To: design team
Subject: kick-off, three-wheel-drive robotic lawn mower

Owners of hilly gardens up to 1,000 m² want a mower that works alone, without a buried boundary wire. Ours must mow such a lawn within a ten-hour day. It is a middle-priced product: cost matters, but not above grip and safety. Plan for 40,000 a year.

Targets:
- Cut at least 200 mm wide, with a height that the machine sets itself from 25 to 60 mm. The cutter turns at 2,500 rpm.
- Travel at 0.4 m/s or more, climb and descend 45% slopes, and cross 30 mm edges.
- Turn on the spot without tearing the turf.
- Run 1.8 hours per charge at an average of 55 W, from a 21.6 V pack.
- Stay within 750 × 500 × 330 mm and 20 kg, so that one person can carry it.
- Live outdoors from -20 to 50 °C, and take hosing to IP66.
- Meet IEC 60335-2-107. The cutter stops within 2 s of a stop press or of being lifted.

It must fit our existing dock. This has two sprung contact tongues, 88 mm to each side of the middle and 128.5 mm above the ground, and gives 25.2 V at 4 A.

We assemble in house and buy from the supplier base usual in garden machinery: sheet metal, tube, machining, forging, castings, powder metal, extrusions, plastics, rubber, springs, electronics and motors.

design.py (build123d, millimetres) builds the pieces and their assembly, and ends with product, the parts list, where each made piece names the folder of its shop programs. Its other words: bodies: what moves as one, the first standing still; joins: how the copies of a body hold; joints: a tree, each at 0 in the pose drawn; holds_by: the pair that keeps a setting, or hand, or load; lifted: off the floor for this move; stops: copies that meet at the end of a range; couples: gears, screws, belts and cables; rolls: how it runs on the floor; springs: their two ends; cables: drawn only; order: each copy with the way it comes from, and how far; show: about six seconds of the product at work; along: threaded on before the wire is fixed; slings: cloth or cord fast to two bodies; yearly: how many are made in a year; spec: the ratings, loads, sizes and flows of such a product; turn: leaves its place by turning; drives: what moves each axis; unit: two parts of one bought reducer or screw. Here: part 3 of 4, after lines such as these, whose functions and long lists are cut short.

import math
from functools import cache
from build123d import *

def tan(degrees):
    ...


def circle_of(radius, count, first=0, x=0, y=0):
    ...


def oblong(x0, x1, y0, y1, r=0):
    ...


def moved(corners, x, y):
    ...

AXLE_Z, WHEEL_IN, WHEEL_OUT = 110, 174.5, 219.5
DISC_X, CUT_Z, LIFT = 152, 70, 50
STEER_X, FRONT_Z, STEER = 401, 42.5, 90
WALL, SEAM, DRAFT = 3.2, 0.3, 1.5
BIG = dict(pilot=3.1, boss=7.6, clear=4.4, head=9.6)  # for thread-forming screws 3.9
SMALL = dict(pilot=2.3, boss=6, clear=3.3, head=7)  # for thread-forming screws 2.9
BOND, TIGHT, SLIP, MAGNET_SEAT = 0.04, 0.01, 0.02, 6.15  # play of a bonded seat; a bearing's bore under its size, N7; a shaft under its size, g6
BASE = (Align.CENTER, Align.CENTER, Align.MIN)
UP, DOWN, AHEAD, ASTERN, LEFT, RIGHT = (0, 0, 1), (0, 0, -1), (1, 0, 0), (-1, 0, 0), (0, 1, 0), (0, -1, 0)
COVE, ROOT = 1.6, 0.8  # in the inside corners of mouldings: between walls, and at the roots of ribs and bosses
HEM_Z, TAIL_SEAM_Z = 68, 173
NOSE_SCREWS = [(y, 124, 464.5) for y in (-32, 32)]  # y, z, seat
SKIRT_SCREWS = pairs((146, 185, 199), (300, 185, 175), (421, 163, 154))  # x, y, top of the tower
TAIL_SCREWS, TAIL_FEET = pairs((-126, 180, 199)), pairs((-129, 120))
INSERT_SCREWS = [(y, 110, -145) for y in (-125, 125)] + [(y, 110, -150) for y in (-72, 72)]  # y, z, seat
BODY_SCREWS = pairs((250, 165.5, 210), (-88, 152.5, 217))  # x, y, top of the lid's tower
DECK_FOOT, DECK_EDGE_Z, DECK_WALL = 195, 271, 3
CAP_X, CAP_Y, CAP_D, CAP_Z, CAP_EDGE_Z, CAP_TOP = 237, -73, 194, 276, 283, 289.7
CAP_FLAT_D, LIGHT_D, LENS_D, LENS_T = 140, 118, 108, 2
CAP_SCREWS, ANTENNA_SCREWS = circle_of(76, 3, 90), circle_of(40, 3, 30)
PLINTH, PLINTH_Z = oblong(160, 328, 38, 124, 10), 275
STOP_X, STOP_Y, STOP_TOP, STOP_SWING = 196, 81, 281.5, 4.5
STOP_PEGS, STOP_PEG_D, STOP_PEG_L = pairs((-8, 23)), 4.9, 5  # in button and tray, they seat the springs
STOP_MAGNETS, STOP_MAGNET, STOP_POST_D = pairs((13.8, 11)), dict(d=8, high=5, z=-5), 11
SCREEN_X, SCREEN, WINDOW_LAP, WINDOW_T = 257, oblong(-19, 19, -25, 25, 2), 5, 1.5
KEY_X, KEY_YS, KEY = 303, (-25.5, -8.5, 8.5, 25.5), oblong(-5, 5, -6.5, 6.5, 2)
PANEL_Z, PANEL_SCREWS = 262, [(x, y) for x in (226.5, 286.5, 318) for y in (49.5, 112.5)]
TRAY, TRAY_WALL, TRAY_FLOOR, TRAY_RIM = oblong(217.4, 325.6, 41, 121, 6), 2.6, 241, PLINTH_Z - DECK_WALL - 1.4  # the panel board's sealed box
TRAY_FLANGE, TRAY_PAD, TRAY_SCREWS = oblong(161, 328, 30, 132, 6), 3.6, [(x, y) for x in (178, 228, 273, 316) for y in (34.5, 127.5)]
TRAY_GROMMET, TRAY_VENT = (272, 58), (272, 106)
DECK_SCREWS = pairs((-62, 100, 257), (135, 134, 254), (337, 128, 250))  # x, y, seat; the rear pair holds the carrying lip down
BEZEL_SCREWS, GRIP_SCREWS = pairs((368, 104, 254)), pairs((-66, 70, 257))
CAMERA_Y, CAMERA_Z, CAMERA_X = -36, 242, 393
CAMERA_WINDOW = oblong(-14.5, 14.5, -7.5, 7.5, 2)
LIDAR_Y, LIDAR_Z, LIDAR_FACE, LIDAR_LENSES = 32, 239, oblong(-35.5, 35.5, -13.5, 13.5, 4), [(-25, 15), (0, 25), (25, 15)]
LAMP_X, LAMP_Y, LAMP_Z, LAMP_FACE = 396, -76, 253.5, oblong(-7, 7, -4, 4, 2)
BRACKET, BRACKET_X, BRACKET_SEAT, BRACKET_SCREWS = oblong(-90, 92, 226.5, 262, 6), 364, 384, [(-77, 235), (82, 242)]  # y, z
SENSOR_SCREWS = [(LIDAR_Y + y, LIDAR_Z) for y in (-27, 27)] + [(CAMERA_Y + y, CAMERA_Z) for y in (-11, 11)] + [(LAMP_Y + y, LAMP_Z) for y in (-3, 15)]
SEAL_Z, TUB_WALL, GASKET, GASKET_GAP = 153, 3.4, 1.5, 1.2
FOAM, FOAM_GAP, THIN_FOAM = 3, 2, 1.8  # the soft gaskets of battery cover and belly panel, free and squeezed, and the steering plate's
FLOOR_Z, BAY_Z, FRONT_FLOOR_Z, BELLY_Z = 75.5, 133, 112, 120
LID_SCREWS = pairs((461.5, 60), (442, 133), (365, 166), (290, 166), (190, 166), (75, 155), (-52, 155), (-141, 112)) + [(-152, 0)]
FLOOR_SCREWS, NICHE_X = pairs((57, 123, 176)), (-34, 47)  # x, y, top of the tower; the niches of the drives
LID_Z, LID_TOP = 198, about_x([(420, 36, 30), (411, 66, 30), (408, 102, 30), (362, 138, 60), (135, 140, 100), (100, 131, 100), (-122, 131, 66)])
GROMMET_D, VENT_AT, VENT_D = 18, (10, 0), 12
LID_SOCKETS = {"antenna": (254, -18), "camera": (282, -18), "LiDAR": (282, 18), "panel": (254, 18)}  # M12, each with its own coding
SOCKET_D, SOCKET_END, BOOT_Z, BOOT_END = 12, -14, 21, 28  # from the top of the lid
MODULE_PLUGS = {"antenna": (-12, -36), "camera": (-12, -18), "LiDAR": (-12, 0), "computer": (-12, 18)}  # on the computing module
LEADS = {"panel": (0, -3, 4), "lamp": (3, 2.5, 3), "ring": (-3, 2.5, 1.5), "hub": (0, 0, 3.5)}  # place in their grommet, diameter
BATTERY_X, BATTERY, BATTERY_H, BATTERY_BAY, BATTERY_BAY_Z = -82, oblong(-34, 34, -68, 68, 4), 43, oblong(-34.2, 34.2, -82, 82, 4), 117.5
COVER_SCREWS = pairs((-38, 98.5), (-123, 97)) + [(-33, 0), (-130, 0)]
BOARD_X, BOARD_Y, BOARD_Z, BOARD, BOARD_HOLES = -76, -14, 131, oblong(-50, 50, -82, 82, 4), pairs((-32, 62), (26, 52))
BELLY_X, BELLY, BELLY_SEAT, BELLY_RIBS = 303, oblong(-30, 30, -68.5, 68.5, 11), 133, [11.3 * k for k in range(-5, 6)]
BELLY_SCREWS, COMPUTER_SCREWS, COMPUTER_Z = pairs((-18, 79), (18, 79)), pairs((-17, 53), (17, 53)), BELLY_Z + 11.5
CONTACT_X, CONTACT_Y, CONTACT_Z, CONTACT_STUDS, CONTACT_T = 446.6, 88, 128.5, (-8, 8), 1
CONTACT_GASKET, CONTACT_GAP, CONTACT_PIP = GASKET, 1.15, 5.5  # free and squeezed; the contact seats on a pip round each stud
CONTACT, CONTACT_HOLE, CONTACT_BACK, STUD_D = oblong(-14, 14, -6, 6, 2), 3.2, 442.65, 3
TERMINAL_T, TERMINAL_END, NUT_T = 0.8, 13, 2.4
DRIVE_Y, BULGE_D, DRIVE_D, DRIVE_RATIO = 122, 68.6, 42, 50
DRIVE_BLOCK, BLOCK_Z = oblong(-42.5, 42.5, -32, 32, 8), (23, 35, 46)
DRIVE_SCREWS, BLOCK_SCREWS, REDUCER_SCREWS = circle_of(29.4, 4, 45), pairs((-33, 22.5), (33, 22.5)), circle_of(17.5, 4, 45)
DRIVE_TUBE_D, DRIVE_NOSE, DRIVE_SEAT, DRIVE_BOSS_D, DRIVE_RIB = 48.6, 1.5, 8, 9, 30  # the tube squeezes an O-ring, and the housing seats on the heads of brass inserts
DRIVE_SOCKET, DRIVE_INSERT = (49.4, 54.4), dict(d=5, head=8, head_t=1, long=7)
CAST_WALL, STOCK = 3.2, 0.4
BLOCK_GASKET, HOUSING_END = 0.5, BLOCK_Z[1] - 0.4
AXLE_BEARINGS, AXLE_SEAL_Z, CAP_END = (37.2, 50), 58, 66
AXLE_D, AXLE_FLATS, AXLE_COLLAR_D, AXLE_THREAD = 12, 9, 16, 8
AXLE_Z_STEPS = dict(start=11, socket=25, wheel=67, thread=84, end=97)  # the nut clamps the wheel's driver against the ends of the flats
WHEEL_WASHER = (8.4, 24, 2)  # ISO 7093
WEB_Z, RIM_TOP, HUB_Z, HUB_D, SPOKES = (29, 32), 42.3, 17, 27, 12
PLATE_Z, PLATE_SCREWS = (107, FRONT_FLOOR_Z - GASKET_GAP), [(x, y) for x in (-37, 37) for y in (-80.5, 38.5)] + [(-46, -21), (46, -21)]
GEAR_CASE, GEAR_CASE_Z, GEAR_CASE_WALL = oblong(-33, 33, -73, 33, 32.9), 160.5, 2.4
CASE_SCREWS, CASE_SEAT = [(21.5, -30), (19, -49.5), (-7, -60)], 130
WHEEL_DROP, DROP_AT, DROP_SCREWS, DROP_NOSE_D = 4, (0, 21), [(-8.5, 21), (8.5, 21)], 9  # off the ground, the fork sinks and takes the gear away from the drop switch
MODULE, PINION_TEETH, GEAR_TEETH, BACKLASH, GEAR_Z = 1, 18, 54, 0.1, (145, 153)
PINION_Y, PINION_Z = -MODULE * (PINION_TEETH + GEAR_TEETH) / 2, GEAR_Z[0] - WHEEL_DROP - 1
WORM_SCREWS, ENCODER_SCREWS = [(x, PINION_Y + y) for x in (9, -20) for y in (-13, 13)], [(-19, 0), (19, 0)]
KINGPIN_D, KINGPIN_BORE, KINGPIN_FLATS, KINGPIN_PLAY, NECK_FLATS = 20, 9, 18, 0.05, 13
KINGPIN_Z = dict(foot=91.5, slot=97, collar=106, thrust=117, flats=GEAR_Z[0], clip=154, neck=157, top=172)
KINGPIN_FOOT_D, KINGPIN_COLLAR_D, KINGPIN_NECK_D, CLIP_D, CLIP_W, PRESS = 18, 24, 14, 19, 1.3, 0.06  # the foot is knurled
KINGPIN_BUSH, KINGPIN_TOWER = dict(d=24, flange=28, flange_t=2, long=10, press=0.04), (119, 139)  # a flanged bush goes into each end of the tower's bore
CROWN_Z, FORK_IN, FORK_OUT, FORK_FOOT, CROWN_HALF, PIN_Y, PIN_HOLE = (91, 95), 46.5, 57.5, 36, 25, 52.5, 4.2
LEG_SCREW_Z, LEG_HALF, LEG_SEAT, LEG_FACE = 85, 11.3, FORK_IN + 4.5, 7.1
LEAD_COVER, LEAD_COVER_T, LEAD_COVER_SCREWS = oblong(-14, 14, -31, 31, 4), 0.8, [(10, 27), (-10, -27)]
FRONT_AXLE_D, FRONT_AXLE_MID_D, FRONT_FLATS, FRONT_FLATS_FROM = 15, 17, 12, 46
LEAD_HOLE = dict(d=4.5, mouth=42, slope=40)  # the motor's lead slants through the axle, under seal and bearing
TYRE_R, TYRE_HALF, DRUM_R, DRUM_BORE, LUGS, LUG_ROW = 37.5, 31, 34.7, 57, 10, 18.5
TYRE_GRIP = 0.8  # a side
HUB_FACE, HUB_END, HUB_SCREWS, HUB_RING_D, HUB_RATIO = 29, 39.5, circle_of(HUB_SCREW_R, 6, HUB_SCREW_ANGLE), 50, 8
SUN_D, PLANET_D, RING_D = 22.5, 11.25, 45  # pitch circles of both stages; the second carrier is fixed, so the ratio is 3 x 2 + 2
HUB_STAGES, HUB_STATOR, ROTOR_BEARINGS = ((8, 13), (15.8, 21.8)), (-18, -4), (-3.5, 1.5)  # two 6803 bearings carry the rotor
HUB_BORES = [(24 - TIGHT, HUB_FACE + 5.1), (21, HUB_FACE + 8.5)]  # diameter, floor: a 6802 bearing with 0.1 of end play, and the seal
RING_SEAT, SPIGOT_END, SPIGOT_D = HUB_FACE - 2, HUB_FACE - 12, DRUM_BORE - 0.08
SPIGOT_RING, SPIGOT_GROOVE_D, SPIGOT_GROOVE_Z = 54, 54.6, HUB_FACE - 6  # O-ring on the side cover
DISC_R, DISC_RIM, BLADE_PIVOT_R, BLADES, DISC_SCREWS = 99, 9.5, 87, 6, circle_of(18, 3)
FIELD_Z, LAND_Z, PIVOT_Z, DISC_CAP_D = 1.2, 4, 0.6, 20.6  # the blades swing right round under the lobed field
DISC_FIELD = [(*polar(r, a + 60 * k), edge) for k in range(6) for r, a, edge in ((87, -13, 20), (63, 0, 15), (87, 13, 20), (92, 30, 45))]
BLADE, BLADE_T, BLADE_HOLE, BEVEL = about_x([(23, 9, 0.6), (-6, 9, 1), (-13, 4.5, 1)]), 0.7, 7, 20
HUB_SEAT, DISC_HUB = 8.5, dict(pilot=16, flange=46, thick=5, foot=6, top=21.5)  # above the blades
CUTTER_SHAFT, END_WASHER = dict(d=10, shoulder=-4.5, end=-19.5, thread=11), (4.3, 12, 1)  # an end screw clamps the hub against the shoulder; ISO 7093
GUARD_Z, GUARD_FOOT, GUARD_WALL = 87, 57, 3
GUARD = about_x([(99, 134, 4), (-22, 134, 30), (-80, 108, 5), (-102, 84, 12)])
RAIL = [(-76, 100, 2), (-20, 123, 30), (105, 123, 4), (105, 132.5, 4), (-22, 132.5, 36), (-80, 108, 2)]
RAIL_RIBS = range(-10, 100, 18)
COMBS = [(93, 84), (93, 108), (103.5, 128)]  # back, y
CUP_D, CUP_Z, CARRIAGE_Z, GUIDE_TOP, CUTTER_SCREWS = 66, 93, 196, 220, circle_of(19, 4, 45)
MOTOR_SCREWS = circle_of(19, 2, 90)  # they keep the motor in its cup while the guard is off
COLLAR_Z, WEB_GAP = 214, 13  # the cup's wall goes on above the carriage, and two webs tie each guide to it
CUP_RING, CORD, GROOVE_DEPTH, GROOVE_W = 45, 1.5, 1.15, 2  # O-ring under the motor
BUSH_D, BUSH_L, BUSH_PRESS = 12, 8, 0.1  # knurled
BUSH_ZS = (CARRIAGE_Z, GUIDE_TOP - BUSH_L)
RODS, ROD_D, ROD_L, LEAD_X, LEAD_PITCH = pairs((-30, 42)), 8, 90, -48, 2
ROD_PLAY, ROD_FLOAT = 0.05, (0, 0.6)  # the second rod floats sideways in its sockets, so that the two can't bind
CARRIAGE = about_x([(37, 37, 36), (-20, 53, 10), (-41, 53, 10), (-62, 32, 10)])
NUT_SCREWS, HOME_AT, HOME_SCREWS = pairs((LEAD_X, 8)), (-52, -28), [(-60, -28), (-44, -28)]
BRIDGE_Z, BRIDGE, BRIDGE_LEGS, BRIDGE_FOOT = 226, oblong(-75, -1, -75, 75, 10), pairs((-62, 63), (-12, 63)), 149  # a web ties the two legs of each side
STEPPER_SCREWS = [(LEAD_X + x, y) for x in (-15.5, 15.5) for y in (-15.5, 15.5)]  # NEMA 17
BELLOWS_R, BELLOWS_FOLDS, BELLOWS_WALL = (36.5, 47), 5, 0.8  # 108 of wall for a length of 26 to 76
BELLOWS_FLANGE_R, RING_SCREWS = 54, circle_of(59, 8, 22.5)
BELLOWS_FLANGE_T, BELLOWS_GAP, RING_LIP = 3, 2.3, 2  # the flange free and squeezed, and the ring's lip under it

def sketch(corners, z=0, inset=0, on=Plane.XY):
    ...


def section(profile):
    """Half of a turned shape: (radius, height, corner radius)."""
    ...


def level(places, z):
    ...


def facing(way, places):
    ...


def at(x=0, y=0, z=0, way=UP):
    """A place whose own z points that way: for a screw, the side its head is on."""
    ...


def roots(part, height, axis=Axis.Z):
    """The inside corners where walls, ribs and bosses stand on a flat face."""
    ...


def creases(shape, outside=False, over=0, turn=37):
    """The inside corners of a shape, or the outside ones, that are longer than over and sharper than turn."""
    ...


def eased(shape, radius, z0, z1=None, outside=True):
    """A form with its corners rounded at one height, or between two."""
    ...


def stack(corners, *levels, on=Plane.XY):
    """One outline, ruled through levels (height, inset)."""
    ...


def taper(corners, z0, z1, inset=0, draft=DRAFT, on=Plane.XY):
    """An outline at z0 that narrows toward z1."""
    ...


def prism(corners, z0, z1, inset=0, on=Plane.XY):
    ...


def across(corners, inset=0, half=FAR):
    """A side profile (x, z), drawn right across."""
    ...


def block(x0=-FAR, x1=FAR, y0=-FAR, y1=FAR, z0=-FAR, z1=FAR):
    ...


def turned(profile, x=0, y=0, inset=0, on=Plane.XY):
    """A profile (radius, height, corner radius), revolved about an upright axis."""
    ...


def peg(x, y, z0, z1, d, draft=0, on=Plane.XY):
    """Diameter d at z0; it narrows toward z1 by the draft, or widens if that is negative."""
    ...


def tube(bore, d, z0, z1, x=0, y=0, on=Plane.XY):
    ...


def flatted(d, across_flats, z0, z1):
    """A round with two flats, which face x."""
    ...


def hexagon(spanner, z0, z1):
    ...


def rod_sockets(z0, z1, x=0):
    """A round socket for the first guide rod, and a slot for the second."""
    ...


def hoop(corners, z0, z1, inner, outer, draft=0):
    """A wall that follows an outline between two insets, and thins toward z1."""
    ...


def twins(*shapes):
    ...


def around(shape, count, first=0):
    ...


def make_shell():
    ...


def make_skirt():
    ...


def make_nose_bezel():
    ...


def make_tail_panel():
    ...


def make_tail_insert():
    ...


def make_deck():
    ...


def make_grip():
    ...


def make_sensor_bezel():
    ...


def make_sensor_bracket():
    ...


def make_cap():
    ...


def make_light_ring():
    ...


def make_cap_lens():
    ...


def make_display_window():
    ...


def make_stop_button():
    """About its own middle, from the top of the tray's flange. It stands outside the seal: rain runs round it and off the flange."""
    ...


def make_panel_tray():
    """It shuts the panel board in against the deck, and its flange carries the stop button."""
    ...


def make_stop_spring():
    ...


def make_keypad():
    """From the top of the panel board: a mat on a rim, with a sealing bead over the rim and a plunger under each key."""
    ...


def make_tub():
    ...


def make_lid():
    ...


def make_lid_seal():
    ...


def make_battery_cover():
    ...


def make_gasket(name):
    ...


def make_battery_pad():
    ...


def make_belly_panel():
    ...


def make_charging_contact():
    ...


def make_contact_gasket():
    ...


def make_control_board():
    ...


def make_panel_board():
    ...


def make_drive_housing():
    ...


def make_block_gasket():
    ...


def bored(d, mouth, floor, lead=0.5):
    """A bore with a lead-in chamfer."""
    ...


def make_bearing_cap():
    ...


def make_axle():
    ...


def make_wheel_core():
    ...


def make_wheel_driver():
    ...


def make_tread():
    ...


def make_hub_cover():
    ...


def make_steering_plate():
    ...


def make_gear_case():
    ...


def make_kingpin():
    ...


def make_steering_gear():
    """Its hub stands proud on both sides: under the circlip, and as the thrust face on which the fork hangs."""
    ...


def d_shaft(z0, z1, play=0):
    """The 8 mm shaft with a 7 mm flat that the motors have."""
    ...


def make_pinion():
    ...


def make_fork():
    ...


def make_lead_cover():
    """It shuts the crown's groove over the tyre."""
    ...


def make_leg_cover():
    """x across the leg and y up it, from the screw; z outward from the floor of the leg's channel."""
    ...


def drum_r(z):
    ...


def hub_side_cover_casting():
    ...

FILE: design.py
def make_hub_side_cover():
    with BuildPart() as lid:
        add(hub_side_cover_casting())
        add([bored(HUB_RING_D, SPIGOT_END, RING_SEAT), *(bored(d, HUB_FACE - 1, floor) for d, floor in HUB_BORES)], mode=Mode.SUBTRACT)
        revolve(section([(SPIGOT_D / 2 - 0.5, SPIGOT_END), (DRUM_R, SPIGOT_END), (DRUM_R, HUB_FACE), (SPIGOT_D / 2, HUB_FACE), (SPIGOT_D / 2, SPIGOT_END + 0.5)]), Axis.Z, mode=Mode.SUBTRACT)
        revolve(section(oblong(SPIGOT_GROOVE_D / 2, DRUM_R, SPIGOT_GROOVE_Z - GROOVE_W, SPIGOT_GROOVE_Z)), Axis.Z, mode=Mode.SUBTRACT)
    return lid.part


def tyre_lug(z, half, length):
    shape = [(-length / 2, z), (-length / 2 + 3, z - half), (length / 2 - 3, z - half), (length / 2, z), (length / 2 - 3, z + half), (-length / 2 + 3, z + half)]
    return taper(shape, TYRE_R - 1.6, FRONT_Z + 1, -1.6, 18, Plane.YZ) & peg(0, 0, -40, 40, 2 * FRONT_Z)


def make_front_tyre():
    middle = tyre_lug(0, 6.5, 16).cut(block(FRONT_Z - 3, 50, -20, 20, -1.2, 1.2))
    with BuildPart() as tyre:
        revolve(section([(drum_r(-TYRE_HALF) - TYRE_GRIP, -TYRE_HALF), (TYRE_R - 0.4, -TYRE_HALF), (TYRE_R, 0), (TYRE_R, TYRE_HALF), (DRUM_R, TYRE_HALF), (DRUM_R - TYRE_GRIP, HUB_FACE - 1)]), Axis.Z)
        add(around(middle, LUGS, -90))
        add([lug for z in (-LUG_ROW, LUG_ROW) for lug in around(tyre_lug(z, 5, 14), LUGS, -90 + 180 / LUGS)])
    return tyre.part


# ================================================================ cutter; x and y from the disc's axis
def cup_r(z):
    return CUP_D / 2 + (z - CUP_Z) * tan(0.6)


def make_motor_cup():
    deck = CARRIAGE_Z + 3.5
    webs = [taper(oblong(CUP_D / 2 - 3, math.hypot(x, y) - 4, v - 1.1, v + 1.1), deck - 1, COLLAR_Z - 0.5, draft=0.6).rotate(Axis.Z, math.degrees(math.atan2(y, x))) for x, y in RODS for v in (-WEB_GAP / 2, WEB_GAP / 2)]
    with BuildPart() as cup:
        extrude(sketch(CARRIAGE, CARRIAGE_Z), deck - CARRIAGE_Z, taper=DRAFT)
        add([peg(0, 0, CUP_Z, deck, CUP_D, -0.6), peg(0, 0, deck - 1, COLLAR_Z, 2 * cup_r(deck) + 0.2, 0.6), *webs])
        add([peg(x, y, deck - 1, GUIDE_TOP, 18, 0.8) for x, y in RODS] + [peg(*HOME_AT, deck - 1, GUIDE_TOP - 3, 10.4, 1)])
        add([peg(x, y, CARRIAGE_Z + 1, CARRIAGE_Z - 4, SMALL["boss"], 1) for x, y in NUT_SCREWS])
        add(peg(0, 0, CUP_Z + 3, COLLAR_Z + 1, CUP_D - 5.6, -0.6), mode=Mode.SUBTRACT)
        fillet(roots(cup, deck), ROOT)
        fillet(roots(cup, CUP_Z + 3) + roots(cup, CARRIAGE_Z), COVE)
        revolve(section(oblong(CUP_RING / 2, CUP_RING / 2 + GROOVE_W, CUP_Z + 3 - GROOVE_DEPTH, CUP_Z + 4)), Axis.Z, mode=Mode.SUBTRACT)
        add([peg(x, y, GUIDE_TOP, CARRIAGE_Z, BUSH_D - 1, 0.6) for x, y in RODS] + [peg(x, y, z, z + BUSH_L, BUSH_D) for x, y in RODS for z in BUSH_ZS], mode=Mode.SUBTRACT)
        add([peg(*HOME_AT, GUIDE_TOP, GUIDE_TOP - 6, MAGNET_SEAT), peg(*HOME_AT, GUIDE_TOP - 6, CARRIAGE_Z - 1, 4.6, -0.6)], mode=Mode.SUBTRACT)
        for places, z, d in (([(LEAD_X, 0)], CARRIAGE_Z, 9.5), (NUT_SCREWS, CARRIAGE_Z, SMALL["pilot"]), ([(0, 0)], CUP_Z, 22.2), (CUTTER_SCREWS + MOTOR_SCREWS, CUP_Z, 4.5)):
            with level(places, z):
                Hole(d / 2, 6)
    return cup.part


def make_bridge():
    top, (back, side), (front, _) = BRIDGE_Z + 3.5, *BRIDGE_LEGS[::2]
    with BuildPart() as bridge:
        extrude(sketch(BRIDGE, top), BRIDGE_Z - top, taper=DRAFT)
        add(hoop(BRIDGE, top, top + 5, 2.4, 0, 1).cut(block(y0=-36, y1=24, z0=top)))
        add([peg(x, y, BRIDGE_FOOT, BRIDGE_Z + 1, 16, -0.8) for x, y in BRIDGE_LEGS] + [peg(x, y, GUIDE_TOP, BRIDGE_Z + 1, ROD_D + 6, -1) for x, y in RODS])
        add(twins(taper(oblong(back + 5, front - 5, side - 1, side + 1), BRIDGE_FOOT + 4, BRIDGE_Z + 1, draft=-0.5)))
        add([peg(x, y, top - 1, top + 3, SMALL["boss"], 1) for x, y in HOME_SCREWS])
        add([peg(x, y, BRIDGE_FOOT + WALL, top + 1, 11, -0.8) for x, y in BRIDGE_LEGS], mode=Mode.SUBTRACT)
        fillet(creases(bridge.part).filter_by_position(Axis.Z, BRIDGE_FOOT + 10, GUIDE_TOP), 1.5 * ROOT)
        fillet(roots(bridge, top) + roots(bridge, BRIDGE_FOOT + WALL), ROOT)
        fillet(roots(bridge, BRIDGE_Z), ROOT)
        with level(BRIDGE_LEGS, BRIDGE_FOOT):
            Hole(BIG["clear"] / 2, WALL + 1)
        add(rod_sockets(GUIDE_TOP - 1, BRIDGE_Z + 0.6), mode=Mode.SUBTRACT)
        for places, d in (([(LEAD_X, 0)], 22.2), (STEPPER_SCREWS, 3.4), (HOME_SCREWS, SMALL["pilot"])):
            with level(places, top):
                Hole(d / 2, 4)
    return bridge.part


def make_guide_rod():
    with BuildPart() as rod:
        Cylinder((ROD_D - ROD_PLAY) / 2, ROD_L, align=BASE)
        chamfer(rod.edges().filter_by(GeomType.CIRCLE), 0.5)
    return rod.part


def make_guide_bush():
    with BuildPart() as bush:
        Cylinder((BUSH_D + BUSH_PRESS) / 2, BUSH_L, align=BASE)
        chamfer(bush.edges().filter_by(GeomType.CIRCLE), 0.4)
        Hole(ROD_D / 2)
    return bush.part


def bellows_line(side):
    """The folds from the cuff to the flange: their outside (1), middle (0) or inside (-1)."""
    start, rise = CUP_Z + 11, (BAY_Z - CUP_Z - 14) / (2 * BELLOWS_FOLDS)
    shift = side * BELLOWS_WALL / 2 * math.hypot(BELLOWS_R[1] - BELLOWS_R[0], rise) / rise
    return [(BELLOWS_R[k % 2] + shift, start + rise * k, 0) for k in range(2 * BELLOWS_FOLDS + 1)]


def make_bellows():
    cuff, outer, inner, under_flange = cup_r(CUP_Z + 5), bellows_line(1), bellows_line(-1), BAY_Z - BELLOWS_GAP
    outside = [(cuff + 1.5, CUP_Z + 1), (cuff + 1.5, CUP_Z + 9), *outer, (outer[-1][0], under_flange), (BELLOWS_FLANGE_R, under_flange), (BELLOWS_FLANGE_R, under_flange + BELLOWS_FLANGE_T)]
    inside = [(inner[-1][0], under_flange + BELLOWS_FLANGE_T), *inner[::-1], (cuff - 0.1, CUP_Z + 9.5), (cuff - 0.1, CUP_Z + 1)]
    with BuildPart() as bellows:
        revolve(section(outside + inside), Axis.Z)
    return bellows.part


def make_bellows_ring():
    bore, step, rim = (BELLOWS_FLANGE_R + r for r in (-4.5, 1, 10))
    top = RING_LIP + BELLOWS_GAP
    with BuildPart() as ring:
        revolve(section([(bore, 0), (rim, 0), (rim - 0.1, top), (step, top), (step, RING_LIP), (bore, RING_LIP)]), Axis.Z)
        with facing(DOWN, ((x, y, 0) for x, y in RING_SCREWS)):
            CounterBoreHole(SMALL["clear"] / 2, SMALL["head"] / 2, top - WALL)
    return ring.part


def guard_dome(t):
    return turned([(0, GUARD_Z - 6), (103 - t, GUARD_Z - 6), (102 - t, GUARD_Z + 2 - t, GUARD_WALL), (60, GUARD_Z + 2 - t), (45, CUP_Z - t), (0, CUP_Z - t)])


def guard_rail(t):
    """A side rail, or the round-bottomed room t within it."""
    rail = taper([(x, y, max(r, t + 1.4)) for x, y, r in RAIL] if t else RAIL, GUARD_FOOT + t, GUARD_Z - 3 + bool(t), t, -1)
    return eased(rail, 1.5 * ROOT, GUARD_FOOT + t) if t else rail


def make_guard():
    roof = GUARD_Z - 3
    ramp = across([(-120, GUARD_FOOT), (122, GUARD_FOOT, 14), (127, GUARD_FOOT + 14, 6), (127, roof + 2), (-120, roof + 2)])
    combs = [taper([(x, y - 1.8), (108, y - 1.8), (127, y - 1), (127, y + 1), (108, y + 1.8), (x, y + 1.8)], roof, GUARD_FOOT, -0.2, 0.8) & ramp for x, y in COMBS]
    ribs = [taper(oblong(x - 1, x + 1, 131, 134), roof, GUARD_FOOT + 2, draft=0.5) for x in RAIL_RIBS]
    with BuildPart() as guard:
        add([block(z0=roof - GUARD_WALL, z1=roof), *twins(guard_rail(0))])
        fillet(roots(guard, roof - GUARD_WALL), GUARD_WALL / 2)
        add(taper(GUARD, roof, roof - 2 * GUARD_WALL), mode=Mode.INTERSECT)
        add(guard_dome(0))
        fillet(roots(guard, roof), ROOT)
        add(twins(guard_rail(0), *combs, *ribs))
        add(guard_dome(GUARD_WALL), mode=Mode.SUBTRACT)
        add(twins(guard_rail(2.6)), mode=Mode.SUBTRACT)
        Hole(11.5)
        for places, d in ((CUTTER_SCREWS, 4.5), (MOTOR_SCREWS, 9)):
            with level(places, CUP_Z):
                Hole(d / 2)
    return guard.part


@cache
def disc_form(t):
    """From the plane of the blades; a dish that is open upward."""
    rim = peg(0, 0, LAND_Z + t, DISC_RIM + 4 * bool(t), 2 * (DISC_R - t) - 0.4, -2)
    field = stack(DISC_FIELD, (FIELD_Z + t, 1.5 + 0.5 * t), (LAND_Z + 1 + t, -2.2 + 0.5 * t))
    return rim.fuse(field).cut(peg(0, 0, HUB_SEAT - 2.5 + t, -4, 72 + 1.5 * t, -20))


def make_disc():
    """A closed cap in its middle covers the end screw."""
    pivots, bore = circle_of(BLADE_PIVOT_R, BLADES), DISC_HUB["pilot"] + 0.15
    with BuildPart() as disc:
        add(disc_form(0))
        add(disc_form(2.5), mode=Mode.SUBTRACT)
        add([peg(x, y, LAND_Z + 1, z, 10, 1) for x, y in pivots for z in (PIVOT_Z, 8)] + [peg(0, 0, HUB_SEAT - 1, PIVOT_Z, DISC_CAP_D, 3)])
        with PolarLocations(BLADE_PIVOT_R, BLADES):
            Hole(2.5)  # for M4 inserts
        add(peg(0, 0, DISC_HUB["foot"], DISC_RIM, bore).fuse(peg(0, 0, DISC_HUB["foot"], PIVOT_Z + 1.7, bore, 3)), mode=Mode.SUBTRACT)
        with level(DISC_SCREWS, HUB_SEAT):
            Hole(2.2)
    return disc.part


def make_disc_hub():
    size = DISC_HUB
    with BuildPart() as hub:
        add([peg(0, 0, size["foot"], size["top"], size["pilot"]), peg(0, 0, HUB_SEAT, HUB_SEAT + size["thick"], size["flange"])])
        add(d_shaft(0, size["top"] + 1, BOND), mode=Mode.SUBTRACT)
        with level(DISC_SCREWS, HUB_SEAT):
            Hole(2)
    return hub.part


def make_blade():
    half, run = BLADE[0][1], BLADE_T / tan(BEVEL)
    with BuildPart() as blade:
        extrude(sketch(BLADE), BLADE_T)
        with Locations((0, 0, BLADE_T)):
            Hole(BLADE_HOLE / 2)
        for side in (1, -1):
            extrude(sketch([(side * half, 0), (side * half, BLADE_T), (side * (half - run), BLADE_T)], on=Plane.YZ), 30, both=True, mode=Mode.SUBTRACT)
    return blade.part


# ================================================================ bought parts
def make_screw(d, length, head_d, head_h, point, socket=0):
    """A pan head with a cross recess, or a cap head with a hexagon socket."""
    r, crown = head_d / 2, 0.3 if socket else 0.35 * head_h
    with BuildPart() as screw:
        revolve(section([(0, -length), (d / 2 - min(point, 0.4 * d), -length), (d / 2, point - length), (d / 2, 0), (r, 0), (r, head_h - crown), (r - crown, head_h), (0, head_h)]), Axis.Z)
        with BuildSketch(Plane.XY.offset(head_h / 2)):
            if socket:
                RegularPolygon(socket / 2, 6, major_radius=False)
            else:
                Rectangle(r, 0.24 * d)
                Rectangle(0.24 * d, r)
        extrude(amount=head_h, mode=Mode.SUBTRACT)
    return screw.part


def make_tapping(d, length):
    return make_screw(d, length, 1.9 * d, 0.83 * d, 0.8 * d)


def make_cap_screw(d, length):
    return make_screw(d, length, {3: 5.5, 4: 7}[d], d, 0.12 * d, {3: 2.5, 4: 3}[d])


def make_pan_screw(d, length):
    return make_screw(d, length, {3: 5.6, 4: 8}[d], {3: 2.4, 4: 3.1}[d], 0.12 * d)


def make_blade_screw():
    with BuildPart() as screw:
        add(make_screw(4, 7.2, 10, 2, 0.5).moved(Location((0, 0, 1.2))))
        Cylinder(3, 1.2, align=BASE)
    return screw.part


def make_nut(d, spanner, high, collar=0):
    with BuildPart() as nut:
        with BuildSketch():
            RegularPolygon(spanner / 2, 6, major_radius=False)
        extrude(amount=high)
        if collar:
            add(peg(0, 0, high, high + collar, spanner - 0.8, 20))
        Hole(d / 2)
    return nut.part


def make_ring(bore, d, high):
    """Washers, bearing rings, bushes and bands."""
    with BuildPart() as ring:
        Cylinder(d / 2, high, align=BASE)
        Hole(bore / 2)
    return ring.part


def make_insert():
    with BuildPart() as insert:
        add(tube(4, 5, -6, 0))
    return insert.part


def make_drive_insert():
    with BuildPart() as insert:
        add([tube(4, DRIVE_INSERT["d"], -DRIVE_INSERT["long"], 0), tube(4, DRIVE_INSERT["head"], -DRIVE_INSERT["head_t"], 0)])
    return insert.part


def make_kingpin_bush():
    """From under its flange."""
    size = KINGPIN_BUSH
    with BuildPart() as bush:
        add([tube(KINGPIN_D, size["d"] + size["press"], size["flange_t"] - size["long"], 0), tube(KINGPIN_D, size["flange"], 0, size["flange_t"])])
        chamfer(bush.edges().filter_by(GeomType.CIRCLE).group_by(Axis.Z)[0], 0.4)
    return bush.part


def make_round(d, z0, z1):
    with BuildPart() as piece:
        add(peg(0, 0, z0, z1, d))
    return piece.part


def make_lip_seal(shaft, d, high):
    r = shaft / 2
    with BuildPart() as seal:
        revolve(section([(r + 0.8, 0), (d / 2, 0), (d / 2, high), (d / 2 - 1, high), (d / 2 - 1, 1), (r + 1.4, 1), (r + 1, high - 0.4), (r - 0.02, high - 0.8)]), Axis.Z)
    return seal.part


def make_o_ring(bore, cord):
    with BuildPart() as ring:
        Torus((bore + cord) / 2, cord / 2)
    return ring.part


def make_ear_clamp():
    bore = 2 * cup_r(CUP_Z + 5) + 2.7
    with BuildPart() as clamp:
        add([peg(0, 0, 0, 6, bore + 1.4), block(-bore / 2 - 3.7, 0, -4, 4, 0, 6)])
        add([peg(0, 0, 0, 6, bore), block(-bore / 2 - 3, -bore / 2 - 0.7, -3.3, 3.3)], mode=Mode.SUBTRACT)
    return clamp.part


def make_ring_terminal():
    with BuildPart() as terminal:
        add([peg(0, 0, 0, TERMINAL_T, 6), block(-1.8, 1.8, 0, 7, 0, TERMINAL_T), peg(0, 2, -TERMINAL_END, -6, 4, on=Plane.XZ)])
        Hole(1.6)
    return terminal.part


def make_circlip():
    with BuildPart() as clip:
        add(tube(CLIP_D, KINGPIN_D + 5, 0, 1.2))
        add(block(-2, 2, 0, 20), mode=Mode.SUBTRACT)
    return clip.part


def make_wheel_reducer_ring():
    face = BLOCK_Z[0]
    with BuildPart() as ring:
        add([peg(0, 0, -32, face, DRIVE_D), peg(0, 0, face, face + 2, 22)])
        add([peg(0, 0, -33, 14, 34), peg(0, 0, 0, face + 3, 17), *(peg(x, y, face - 7, face + 1, 3) for x, y in REDUCER_SCREWS)], mode=Mode.SUBTRACT)
    return ring.part


def make_wheel_reducer_carrier():
    z = AXLE_Z_STEPS
    with BuildPart() as carrier:
        add([peg(0, 0, 8, z["socket"] - 0.1, 16.9), peg(0, 0, 5, 13.8, 32), peg(0, 0, -7, -4, 32), peg(0, 0, -19, -16, 32)])
        add([peg(x, y, low, low + 10, 11) for x, y in circle_of(11, 3) for low in (-29, -16.5, -4.5)])
        add(flatted(AXLE_D + 0.06, AXLE_FLATS + 0.06, z["start"] - 0.5, z["socket"] + 1), mode=Mode.SUBTRACT)
    return carrier.part


def motor_can(d, z0, z1, bore, shaft, ends):
    """A motor's case with its windings, and the room for rotor and shaft."""
    return peg(0, 0, z0, z1, d).cut(peg(0, 0, z0 + ends[0], z1 - ends[1], bore), peg(0, 0, z0 + 2, z1 + 9, shaft + 0.1).moved(Location((0, 0, 0 if ends[0] > ends[1] else -11))))


def make_wheel_motor_stator():
    with BuildPart() as stator:
        add(motor_can(DRIVE_D, -95, -32, 25, 6, (15, 6)))
    return stator.part


def make_wheel_motor_rotor():
    with BuildPart() as rotor:
        add([peg(0, 0, -90, -28, 6), peg(0, 0, -79.8, -38.2, 24), peg(0, 0, -29, -20, 9.6)])
    return rotor.part


def make_hub_motor_stator():
    with BuildPart() as stator:
        add(tube(FRONT_AXLE_MID_D + SLIP, 40, *HUB_STATOR))
    return stator.part


def make_hub_motor_rotor():
    """A bell of magnets, the seat of its two bearings, and the first sun."""
    start, end, seat = ROTOR_BEARINGS[0], ROTOR_BEARINGS[1] + 5, 26 - TIGHT
    with BuildPart() as rotor:
        add([tube(41, 48, HUB_STATOR[0], start), tube(seat, 48, start, start + 3), tube(seat, 31, start, end), tube(23, 31, end, end + 1)])
        add(tube(FRONT_AXLE_MID_D + 1, 31, end + 0.5, HUB_STAGES[0][0] - 0.2).fuse(tube(FRONT_AXLE_MID_D + 1, SUN_D - 0.1, end + 1, HUB_STAGES[0][1])))
    return rotor.part


def planets(z0, z1):
    return [peg(x, y, z0, z1, PLANET_D - 0.1) for x, y in circle_of((SUN_D + PLANET_D) / 2, 3)]


def make_hub_reducer_stage():
    """The first planets and their carrier with the second sun; it floats on its teeth, clear of the axle."""
    (z0, z1), (z2, z3) = HUB_STAGES
    with BuildPart() as stage:
        add([*planets(z0, z1 + 0.3), tube(FRONT_AXLE_MID_D + 0.4, RING_D - 2, z1 + 0.3, z2 - 0.3), tube(FRONT_AXLE_MID_D + 0.4, SUN_D - 0.1, z2 - 0.3, z3 - 0.3)])
    return stage.part


def make_hub_reducer_carrier():
    z2, z3 = HUB_STAGES[1]
    with BuildPart() as carrier:
        add([tube(FRONT_AXLE_MID_D + SLIP, RING_D - 2, z3, RING_SEAT - 1), *planets(z2, z3)])
    return carrier.part


def make_cutter_motor_stator():
    with BuildPart() as stator:
        add(motor_can(52, 0, 64, 31, CUTTER_SHAFT["d"], (9, 11)))
        add(tube(CUTTER_SHAFT["d"] + 0.1, 22, -2, 0))
        add([peg(x, y, -1, 8, 4) for x, y in CUTTER_SCREWS + MOTOR_SCREWS], mode=Mode.SUBTRACT)
    return stator.part


def make_cutter_motor_rotor():
    shaft = CUTTER_SHAFT
    with BuildPart() as rotor:
        add([d_shaft(shaft["end"], shaft["shoulder"]), peg(0, 0, shaft["shoulder"], 54.5, shaft["d"]), peg(0, 0, 9.2, 52.8, 30)])
        add(peg(0, 0, shaft["end"], shaft["end"] + shaft["thread"], 4), mode=Mode.SUBTRACT)
    return rotor.part


def make_steering_motor_case():
    with BuildPart() as case:
        add([prism(oblong(-40, 14, -17.5, 17.5, 3), 0, 27), peg(0, 0, -2, 0, 14), peg(0, 15.7, -96, -39, 31, on=Plane.YZ)])
        add([peg(0, 0, -3, 24, 8.1), peg(0, 0, 9, 19, 25), *(peg(x, y - PINION_Y, -1, 6, 3) for x, y in WORM_SCREWS)], mode=Mode.SUBTRACT)
    return case.part


def make_steering_motor_output():
    with BuildPart() as output:
        add([d_shaft(PINION_Z - GEAR_CASE_Z, -5), peg(0, 0, -5, 23, 8), peg(0, 0, 9.2, 18.8, 24)])
    return output.part


def make_encoder_case():
    with BuildPart() as case:
        add([peg(0, 0, 0.5, 6.5, 28), prism(oblong(-23, 23, -4, 4, 3.9), 3, 5)])
        add([peg(0, 0, 0, 8, 18.2), *(peg(x, y, 0, 8, SMALL["clear"]) for x, y in ENCODER_SCREWS)], mode=Mode.SUBTRACT)
    return case.part


def make_encoder_hub():
    """The ring magnet; it is longer than its reader by the wheel's drop, and the kingpin's flats clock it."""
    with BuildPart() as hub:
        add(peg(0, 0, 0.5, 6.5 + WHEEL_DROP, 18))
        add(flatted(KINGPIN_NECK_D + BOND, NECK_FLATS + BOND, 0, 20), mode=Mode.SUBTRACT)
    return hub.part


def make_drop_switch():
    """From the top of the gear case; its nose ends 1 over the steering gear."""
    with BuildPart() as switch:
        add([prism(oblong(-12, 12, -4.5, 4.5, 4), 3, 5), peg(0, 0, GEAR_Z[1] + 1 - GEAR_CASE_Z, 10, DROP_NOSE_D)])
        add([peg(x, 0, 0, 8, SMALL["clear"]) for x, _ in DROP_SCREWS], mode=Mode.SUBTRACT)
    return switch.part


def make_lift_motor_stator():
    with BuildPart() as stator:
        add([prism(oblong(-21, 21, -21, 21, 4), 0, 28), peg(0, 0, -2, 0, 22)])
        add([peg(0, 0, -3, 26, 12.1), peg(0, 0, 6, 22, 23), *(peg(x - LEAD_X, y, -1, 5.5, 3) for x, y in STEPPER_SCREWS)], mode=Mode.SUBTRACT)
    return stator.part


def make_lift_motor_rotor():
    with BuildPart() as rotor:
        add([peg(0, 0, -2, 25.5, 12), peg(0, 0, 6.2, 21.8, 22.4)])
        add(peg(0, 0, -3, 15, 8 + BOND), mode=Mode.SUBTRACT)
    return rotor.part


def make_lead_nut():
    with BuildPart() as nut:
        add([peg(0, 0, 0, 3.5, 22), peg(0, 0, 0, 15, 10.2)])
        add([peg(0, 0, -1, 16, 8.08), *(peg(0, y, -1, 5, SMALL["clear"]) for _, y in NUT_SCREWS)], mode=Mode.SUBTRACT)
    return nut.part


def make_home_switch():
    with BuildPart() as switch:
        add([prism(oblong(-11.5, 11.5, -4.5, 4.5, 2), -2.5, 0), prism(oblong(-4.5, 4.5, -5.5, 4.5, 1), -6, 0)])
        add([peg(x - HOME_AT[0], 0, -3, 1, SMALL["clear"]) for x, _ in HOME_SCREWS], mode=Mode.SUBTRACT)
    return switch.part


def make_battery():
    with BuildPart() as pack:
        add([prism(BATTERY, 0, BATTERY_H), prism(oblong(-14, 14, 60, 80, 3), 0, 18)])
    return pack.part


def make_computer():
    """From its board's underside; the heat spreader reaches down to the pad."""
    with BuildPart() as module:
        add([prism(oblong(-21.5, 21.5, -57.5, 57.5, 3), 0, 1.6), prism(oblong(-19, 19, -45, 45, 2), -7, 0), prism(oblong(-18, 18, -44, 44, 2), 1.6, 8)])
        add([prism(moved(oblong(-3.5, 3.5, -6, 6, 1), x, y), 8, 14) for x, y in MODULE_PLUGS.values()])
        add([peg(x, y, -1, 3, SMALL["clear"]) for x, y in COMPUTER_SCREWS], mode=Mode.SUBTRACT)
    return module.part


def make_thermal_pad():
    with BuildPart() as pad:
        Box(36, 86, 1, align=BASE)
    return pad.part


LIDAR_FRONT = Plane((405 - BRACKET_X, 0, 0), x_dir=(0, 1, 0), z_dir=(1, 0, tan(11.4)))


def make_lidar():
    """From the middle of its back."""
    with BuildPart() as lidar:
        extrude(sketch(LIDAR_FACE, on=Plane.YZ), 50)
        add(LIDAR_FRONT * block(z0=0), mode=Mode.SUBTRACT)
        add([LIDAR_FRONT * block(y - 0.5, y + 0.5, -11, 11, -0.6, 1) for side in (1, -1) for y in (side * (16 + 2.5 * k) for k in range(8))], mode=Mode.SUBTRACT)
        add([peg(y, 0, -1, 1, d, 10, LIDAR_FRONT) for y, d in LIDAR_LENSES])
        add([peg(y, 0, -1, 2, d - 6, on=LIDAR_FRONT) for y, d in LIDAR_LENSES], mode=Mode.SUBTRACT)
        add([peg(y - LIDAR_Y, 0, -1, 6, 3, on=Plane.YZ) for y, _ in SENSOR_SCREWS[:2]], mode=Mode.SUBTRACT)
    return lidar.part


def make_lens(d):
    with BuildPart() as lens:
        revolve(section([(0, 0), (d / 2, 0), (d / 2, 1), (d / 5, 2.2, d / 2), (0, 2.2)]), Axis.Z)
    return lens.part


def make_camera():
    depth = CAMERA_X - BRACKET_X
    with BuildPart() as camera:
        add([prism(oblong(-16, 16, -11, 11, 3), 0, depth - 5, on=Plane.YZ), prism(CAMERA_WINDOW, 0, depth + 1, on=Plane.YZ)])
        add([peg(0, 0, depth, depth + 2, 11, on=Plane.YZ), *(peg(y - CAMERA_Y, 0, -1, 6, 3, on=Plane.YZ) for y, _ in SENSOR_SCREWS[2:4])], mode=Mode.SUBTRACT)
    return camera.part


def make_lamp():
    with BuildPart() as lamp:
        add([prism(oblong(-7, 19, -5, 5, 2), 0, 24, on=Plane.YZ), prism(LAMP_FACE, 0, LAMP_X - BRACKET_X, on=Plane.YZ)])
        add([peg(y - LAMP_Y, 0, -1, 6, 3, on=Plane.YZ) for y, _ in SENSOR_SCREWS[4:]], mode=Mode.SUBTRACT)
    return lamp.part


def make_lamp_lens():
    with BuildPart() as lens:
        extrude(sketch(LAMP_FACE), 1)
    return lens.part


def make_antenna():
    with BuildPart() as antenna:
        add([peg(0, 0, 0, 7, 66), *(around(prism(oblong(25, 44, -4.5, 4.5, 4), 0, 2), 3, 30))])
        add([peg(x, y, -1, 3, SMALL["clear"]) for x, y in ANTENNA_SCREWS], mode=Mode.SUBTRACT)
    return antenna.part


def make_display():
    with BuildPart() as display:
        extrude(sketch(oblong(-23, 23, -30, 30, 1)), -3.5)
    return display.part


def make_grommet(d, wall, *leads):
    """z = 0 is the wall's outer face. Each lead has a tight hole of its own, and is laid in through a slit that the wall squeezes shut."""
    r, lip = d / 2 + 0.6, d / 2 + 1.3
    with BuildPart() as grommet:
        revolve(section([(0, -wall - 2), (r - 1.2, -wall - 2), (lip, -wall), (r, -wall), (r, 0), (lip + 1.5, 0), (lip + 1.5, 2), (r - 2, 3), (0, 3)]), Axis.Z)
        add([peg(x, y, -9, 9, size) for x, y, size in (LEADS[lead] for lead in leads)], mode=Mode.SUBTRACT)
    return grommet.part


def make_vent(wall):
    """A grommet with a membrane across its bore."""
    with BuildPart() as vent:
        add(make_grommet(VENT_D, wall, "hub"))
        add(peg(0, 0, 2, 3.5, VENT_D - 3))
    return vent.part


def make_lid_socket():
    """From the top of the lid; an O-ring lies in its flange."""
    with BuildPart() as socket:
        add([peg(0, 0, SOCKET_END, 12, SOCKET_D), hexagon(16, 0, 3)])
    return socket.part


def make_lid_plug():
    """Its coupling nut, its body, and the boot that points along y."""
    with BuildPart() as plug:
        add([peg(0, 0, 4, 15, 15), peg(0, 0, 15, BOOT_Z + 6, 13), peg(0, BOOT_Z, 0, -BOOT_END, 10, 2, Plane.XZ)])
        add(peg(0, 0, 3, 13, SOCKET_D), mode=Mode.SUBTRACT)
    return plug.part


def make_lead_sleeve():
    with BuildPart() as sleeve:
        add(tube(LEADS["hub"][2], LEAD_HOLE["d"] + 0.4, -18, -10))
    return sleeve.part


def make_kingpin_plug():
    x, y, lead = LEADS["hub"]
    with BuildPart() as plug:
        add([peg(0, 0, 0, -8, KINGPIN_BORE + 1.1, 0.5), peg(0, 0, 0, 2, KINGPIN_NECK_D - 1, 15)])
        add(peg(x, y, -9, 3, lead), mode=Mode.SUBTRACT)
    return plug.part


# ================================================================ where things sit
def axle_frame(x, y, z, side):
    """z runs out along the axle to the left (1) or right (-1), and y up."""
    return Location(Plane((x, y, z), x_dir=(-side, 0, 0), z_dir=(0, side, 0)))


SIDES = (1, -1)
DRIVES = [axle_frame(0, side * DRIVE_Y, AXLE_Z, side) for side in SIDES]
WHEELS = [axle_frame(0, side * WHEEL_IN, AXLE_Z, side) for side in SIDES]

HUB, STEERING, CUTTER, CAP = axle_frame(STEER_X, 0, FRONT_Z, -1), at(STEER_X), at(DISC_X), at(CAP_X, CAP_Y, CAP_Z)
DISC, LIDAR, BUTTON = at(DISC_X, 0, CUT_Z), at(BRACKET_X, LIDAR_Y, LIDAR_Z), at(STOP_X, STOP_Y, PANEL_Z)
LEGS = [axle_frame(STEER_X, side * LEG_SEAT, LEG_SCREW_Z, side) for side in SIDES]
PIVOTS = [Rotation(0, 0, 360 * k / BLADES) * at(BLADE_PIVOT_R) for k in range(BLADES)]
STUDS = [(side * (CONTACT_Y + y), CONTACT_Z) for side in SIDES for y in CONTACT_STUDS]
TERMINALS = [Location(Plane((CONTACT_BACK - NUT_T, y, z), x_dir=RIGHT, z_dir=ASTERN)) for y, z in STUDS[1::2]]
LID_PLUGS = {name: at(x, y, LID_Z) * Rotation(0, 0, 180 * (y < 0)) for name, (x, y) in LID_SOCKETS.items()}
STEPPER_Z, NUT_Z = BRIDGE_Z + 3.5, CARRIAGE_Z + 3.5

if __name__ == "__main__":
    big, small = make_tapping(3.9, 13), make_tapping(2.9, 9.5)
    m3x6, m3x8, m4x10, m4x25 = make_pan_screw(3, 6), make_pan_screw(3, 8), make_cap_screw(4, 10), make_cap_screw(4, 25)
    stud, m4x30, guard_screw, m4x8, blade_screw = make_round(STUD_D, 0, 15), make_cap_screw(4, 30), make_pan_screw(4, 12), make_pan_screw(4, 8), make_blade_screw()
    housing, bearing_cap, axle, o_ring, axle_seal = make_drive_housing(), make_bearing_cap(), make_axle(), make_o_ring(43, 2), make_lip_seal(12, 22, 5)
    stator, rotor, reducer, carrier = make_wheel_motor_stator(), make_wheel_motor_rotor(), make_wheel_reducer_ring(), make_wheel_reducer_carrier()
    axle_inner, axle_outer, wheel_washer, wheel_nut = make_ring(12, 17.1, 8), make_ring(17.7, 28, 8), make_ring(*WHEEL_WASHER), make_nut(8, 13, 6.8, 2.4)
    wheel_core, tread, hub_cover, leg_cover, blade, insert = make_wheel_core(), make_tread(), make_hub_cover(), make_leg_cover(), make_blade(), make_insert()
    rotor_inner, rotor_outer, hub_inner, hub_outer, hub_seal = make_ring(17, 19.9, 5), make_ring(20.4, 26, 5), make_ring(15, 17.9, 5), make_ring(18.4, 24, 5), make_lip_seal(15, 21, 3)
    rod, bush, magnet, spring, emitter = make_guide_rod(), make_guide_bush(), make_round(STOP_MAGNET["d"], 0, STOP_MAGNET["high"]), make_stop_spring(), make_lens(9)
    contact, contact_gasket, stud_nut, seal_washer = make_charging_contact(), make_contact_gasket(), make_nut(STUD_D, 5.5, NUT_T, 1.6), make_ring(4.1, 7, 1)
    terminal, terminal_nut, block_gasket, drive_insert, wheel_driver = make_ring_terminal(), make_nut(STUD_D, 5.5, NUT_T), make_block_gasket(), make_drive_insert(), make_wheel_driver()
    kingpin_bush, axle_nut, lid_socket, socket_nut, lid_plug = make_kingpin_bush(), make_nut(4, 7, 3.2, 1.8), make_lid_socket(), make_nut(SOCKET_D, 18, 6), make_lid_plug()
    assembly = Compound(children=[
        at() * make_tub(),  # Tub-1
        at() * make_lid(),  # Lid-1
        at(z=SEAL_Z - 3) * make_lid_seal(),  # Lid seal-1
        *[at(x, y, SEAL_Z + WALL) * big for x, y in LID_SCREWS],  # Lid screw
        *[at(x, y, z - WALL, DOWN) * seal_washer for x, y, z in FLOOR_SCREWS],  # Floor sealing washer
        *[at(x, y, z - WALL - 1, DOWN) * big for x, y, z in FLOOR_SCREWS],  # Floor screw
        *[place * lid_socket for place in LID_PLUGS.values()],  # Lid socket
        *[at(x, y, LID_Z - TUB_WALL, DOWN) * socket_nut for x, y in LID_SOCKETS.values()],  # Socket nut
        *[place * lid_plug for place in LID_PLUGS.values()],  # Lid plug
        at(*VENT_AT, LID_Z) * make_vent(TUB_WALL),  # Pressure vent-1
        at() * make_battery_cover(),  # Battery cover-1
        at(BATTERY_X, 0, FLOOR_Z - FOAM_GAP) * make_gasket("Battery gasket"),  # Battery gasket-1
        at(BATTERY_X, 0, HEM_Z + 3) * make_battery(),  # Battery-1
        at(BATTERY_X, 0, HEM_Z + 3 + BATTERY_H) * make_battery_pad(),  # Battery pad-1
        *[at(x, y, FLOOR_Z - WALL, DOWN) * big for x, y in COVER_SCREWS],  # Cover screw
        at(BOARD_X, BOARD_Y, BOARD_Z) * make_control_board(),  # Control board-1
        *[at(BOARD_X + x, BOARD_Y + y, BOARD_Z + 1.6) * small for x, y in BOARD_HOLES],  # Board screw
        at(BELLY_X) * make_belly_panel(),  # Belly panel-1
        at(BELLY_X, 0, BELLY_SEAT - FOAM_GAP) * make_gasket("Belly gasket"),  # Belly gasket-1
        *[at(BELLY_X + x, y, BELLY_SEAT + CAST_WALL) * big for x, y in BELLY_SCREWS],  # Belly screw
        at(BELLY_X, 0, BELLY_Z + 0.5 + CAST_WALL) * make_thermal_pad(),  # Thermal pad-1
        at(BELLY_X, 0, COMPUTER_Z) * make_computer(),  # Computing module-1
        *[at(BELLY_X + x, y, COMPUTER_Z + 1.6) * m3x6 for x, y in COMPUTER_SCREWS],  # Computer screw with thread lock
        *[at(CONTACT_X, side * CONTACT_Y, CONTACT_Z, AHEAD) * contact_gasket for side in SIDES],  # Contact gasket
        *[at(CONTACT_X + CONTACT_GAP, side * CONTACT_Y, CONTACT_Z, AHEAD) * contact for side in SIDES],  # Charging contact
        *[at(CONTACT_X + CONTACT_GAP + CONTACT_T, y, z, ASTERN) * stud for y, z in STUDS],  # Contact stud
        *[at(CONTACT_BACK, y, z, ASTERN) * terminal_nut for y, z in STUDS[1::2]],  # Terminal nut
        *[place * terminal for place in TERMINALS],  # Ring terminal
        *[at(CONTACT_BACK - (NUT_T + TERMINAL_T) * (k % 2), y, z, ASTERN) * stud_nut for k, (y, z) in enumerate(STUDS)],  # Contact nut
        at() * make_shell(),  # Shell-1
        *[at(x, y, z - WALL, DOWN) * big for x, y, z in BODY_SCREWS],  # Body screw
        at() * make_skirt(),  # Skirt-1
        *[at(x, y, z - WALL, DOWN) * big for x, y, z in SKIRT_SCREWS],  # Skirt screw
        at() * make_nose_bezel(),  # Nose bezel-1
        *[at(seat - WALL, y, z, ASTERN) * big for y, z, seat in NOSE_SCREWS],  # Nose screw
        at() * make_tail_panel(),  # Tail panel-1
        *[at(x, y, z - WALL, DOWN) * big for x, y, z in TAIL_SCREWS],  # Tail screw
        at() * make_tail_insert(),  # Tail insert-1
        *[at(seat + WALL, y, z, AHEAD) * big for y, z, seat in INSERT_SCREWS],  # Insert screw
        at() * make_deck(),  # Deck-1
        *[at(x, y, z - WALL, DOWN) * big for x, y, z in DECK_SCREWS],  # Deck screw
        at() * make_grip(),  # Grip-1
        *[at(x, y, z - WALL, DOWN) * big for x, y, z in GRIP_SCREWS],  # Grip screw
        at() * make_sensor_bezel(),  # Sensor bezel-1
        *[at(x, y, z - WALL, DOWN) * big for x, y, z in BEZEL_SCREWS],  # Bezel screw
        at() * make_sensor_bracket(),  # Sensor bracket-1
        *[at(BRACKET_SEAT - CAST_WALL, y, z, ASTERN) * big for y, z in BRACKET_SCREWS],  # Bracket screw
        LIDAR * make_lidar(),  # LiDAR-1
        LIDAR * Location(LIDAR_FRONT) * at(z=-1) * make_lens(19),  # LiDAR lens-1
        *[LIDAR * Location(LIDAR_FRONT) * at(y, 0, -1) * emitter for y, _ in LIDAR_LENSES if y],  # LiDAR emitter lens
        at(BRACKET_X, CAMERA_Y, CAMERA_Z) * make_camera(),  # Camera-1
        at(CAMERA_X, CAMERA_Y, CAMERA_Z, AHEAD) * make_lens(11),  # Camera lens-1
        at(BRACKET_X, LAMP_Y, LAMP_Z) * make_lamp(),  # Fill lamp-1
        at(LAMP_X, LAMP_Y, LAMP_Z, AHEAD) * make_lamp_lens(),  # Fill lamp lens-1
        *[at(BRACKET_X - CAST_WALL, y, z, ASTERN) * m3x8 for y, z in SENSOR_SCREWS],  # Sensor screw
        CAP * make_cap(),  # Cap-1
        at(CAP_X, CAP_Y, CAP_TOP - LENS_T) * make_light_ring(),  # Light ring-1
        at(CAP_X, CAP_Y, CAP_TOP - LENS_T) * make_cap_lens(),  # Cap lens-1
        *[CAP * at(x, y, -DECK_WALL, DOWN) * small for x, y in CAP_SCREWS],  # Cap screw
        CAP * make_antenna(),  # Satellite antenna-1
        *[CAP * at(x, y, 2) * small for x, y in ANTENNA_SCREWS],  # Antenna screw
        CAP * make_ring(LENS_D - 3, LIGHT_D - 1, 1.6),  # LED ring-1
        BUTTON * make_stop_button(),  # Stop button-1
        *[BUTTON * at(x, y) * spring for x, y in STOP_PEGS],  # Stop spring
        *[BUTTON * at(x, y, STOP_MAGNET["z"]) * magnet for x, y in STOP_MAGNETS],  # Stop magnet
        at(KEY_X, STOP_Y, PANEL_Z) * make_keypad(),  # Keypad-1
        at(SCREEN_X, STOP_Y, PLINTH_Z - WINDOW_T) * make_display_window(),  # Display window-1
        at(SCREEN_X, STOP_Y, PLINTH_Z - DECK_WALL) * make_display(),  # Display-1
        BUTTON * at(z=-1.6) * make_panel_board(),  # Panel board-1
        *[at(x, y, PANEL_Z - 1.6, DOWN) * small for x, y in PANEL_SCREWS],  # Panel screw
        at() * make_panel_tray(),  # Panel tray-1
        at(z=TRAY_RIM) * make_gasket("Tray gasket"),  # Tray gasket-1
        *[at(x, y, PANEL_Z - TRAY_PAD, DOWN) * small for x, y in TRAY_SCREWS],  # Tray screw
        at(*TRAY_GROMMET, TRAY_FLOOR, DOWN) * make_grommet(GROMMET_D, TRAY_WALL, "panel", "lamp", "ring"),  # Tray grommet-1
        at(*TRAY_VENT, TRAY_FLOOR, DOWN) * make_vent(TRAY_WALL),  # Sound vent-1
        *[drive * housing for drive in DRIVES],  # Drive housing
        *[drive * bearing_cap for drive in DRIVES],  # Bearing cap
        *[drive * at(z=HOUSING_END) * block_gasket for drive in DRIVES],  # Block gasket
        *[drive * at(z=DRIVE_NOSE / 2) * o_ring for drive in DRIVES],  # Drive O-ring
        *[drive * at(x, y, DRIVE_SEAT) * drive_insert for drive in DRIVES for x, y in DRIVE_SCREWS],  # Drive insert
        *[drive * at(x, y, BLOCK_Z[0] + CAST_WALL) * seal_washer for drive in DRIVES for x, y in DRIVE_SCREWS],  # Sealing washer
        *[drive * at(x, y, BLOCK_Z[0] + CAST_WALL + 1) * m4x25 for drive in DRIVES for x, y in DRIVE_SCREWS],  # Drive screw with thread lock
        *[drive * at(x, y, BLOCK_Z[1] + CAST_WALL) * m4x10 for drive in DRIVES for x, y in BLOCK_SCREWS],  # Block screw with thread lock
        *[drive * at(x, y, BLOCK_Z[0] + CAST_WALL) * m3x8 for drive in DRIVES for x, y in REDUCER_SCREWS],  # Reducer screw with thread lock
        *[drive * stator for drive in DRIVES],  # Wheel motor stator
        *[drive * rotor for drive in DRIVES],  # Wheel motor rotor
        *[drive * reducer for drive in DRIVES],  # Wheel reducer ring
        *[drive * carrier for drive in DRIVES],  # Wheel reducer carrier
        *[drive * axle for drive in DRIVES],  # Axle
        *[drive * at(z=z) * axle_inner for drive in DRIVES for z in AXLE_BEARINGS],  # Axle 2RS bearing inner
        *[drive * at(z=z) * axle_outer for drive in DRIVES for z in AXLE_BEARINGS],  # Axle 2RS bearing outer
        *[drive * at(z=AXLE_SEAL_Z + 0.5) * axle_seal for drive in DRIVES],  # Axle seal
        *[wheel * wheel_core for wheel in WHEELS],  # Wheel core
        *[wheel * wheel_driver for wheel in WHEELS],  # Wheel driver
        *[wheel * tread for wheel in WHEELS],  # Tread
        *[wheel * hub_cover for wheel in WHEELS],  # Hub cover
        *[wheel * at(z=WEB_Z[1]) * wheel_washer for wheel in WHEELS],  # Wheel washer
        *[wheel * at(z=WEB_Z[1] + WHEEL_WASHER[2]) * wheel_nut for wheel in WHEELS],  # Wheel nut
        STEERING * make_steering_plate(),  # Steering plate-1
        STEERING * at(z=PLATE_Z[1]) * make_gasket("Steering gasket"),  # Steering gasket-1
        *[STEERING * at(x, y, PLATE_Z[0], DOWN) * big for x, y in PLATE_SCREWS],  # Plate screw
        STEERING * make_gear_case(),  # Gear case-1
        *[STEERING * at(x, y, CASE_SEAT + WALL) * m4x10 for x, y in CASE_SCREWS],  # Case screw with thread lock
        STEERING * at(0, PINION_Y, GEAR_CASE_Z) * make_steering_motor_case(),  # Steering motor-1
        STEERING * at(0, PINION_Y, GEAR_CASE_Z) * make_steering_motor_output(),  # Steering motor output-1
        *[STEERING * at(x, y, GEAR_CASE_Z - 3, DOWN) * m3x8 for x, y in WORM_SCREWS],  # Steering motor screw with thread lock
        STEERING * at(0, PINION_Y, PINION_Z) * make_pinion(),  # Pinion-1
        STEERING * make_steering_gear(),  # Steering gear-1
        STEERING * make_kingpin(),  # Kingpin-1
        STEERING * at(z=KINGPIN_Z["top"]) * make_kingpin_plug(),  # Kingpin grommet-1
        STEERING * at(z=KINGPIN_Z["clip"] + 0.05) * make_circlip(),  # Circlip-1
        *[STEERING * at(z=z, way=way) * kingpin_bush for z, way in zip(KINGPIN_TOWER, (DOWN, UP))],  # Kingpin bush
        STEERING * at(z=PLATE_Z[0] + 1) * make_lip_seal(24, 32, 4),  # Kingpin seal-1
        STEERING * at(z=GEAR_CASE_Z) * make_encoder_case(),  # Steering encoder-1
        STEERING * at(z=GEAR_CASE_Z) * make_encoder_hub(),  # Steering encoder hub-1
        *[STEERING * at(x, y, GEAR_CASE_Z + 5) * small for x, y in ENCODER_SCREWS],  # Encoder screw
        STEERING * at(*DROP_AT, GEAR_CASE_Z) * make_drop_switch(),  # Drop switch-1
        *[STEERING * at(x, y, GEAR_CASE_Z + 5) * small for x, y in DROP_SCREWS],  # Drop switch screw
        STEERING * make_fork(),  # Fork-1
        STEERING * at(z=CROWN_Z[0] - LEAD_COVER_T) * make_lead_cover(),  # Lead cover-1
        *[STEERING * at(x, y, CROWN_Z[0] - LEAD_COVER_T, DOWN) * m3x6 for x, y in LEAD_COVER_SCREWS],  # Lead cover screw with thread lock
        *[leg * leg_cover for leg in LEGS],  # Leg cover
        *[leg * at(z=2.6) * m3x6 for leg in LEGS],  # Leg screw with thread lock
        *[at(STEER_X + LEG_HALF + 0.1, side * PIN_Y, FRONT_Z, AHEAD) * m4x30 for side in SIDES],  # Axle screw
        *[at(STEER_X - LEG_HALF - 0.1, side * PIN_Y, FRONT_Z, ASTERN) * axle_nut for side in SIDES],  # Axle nut
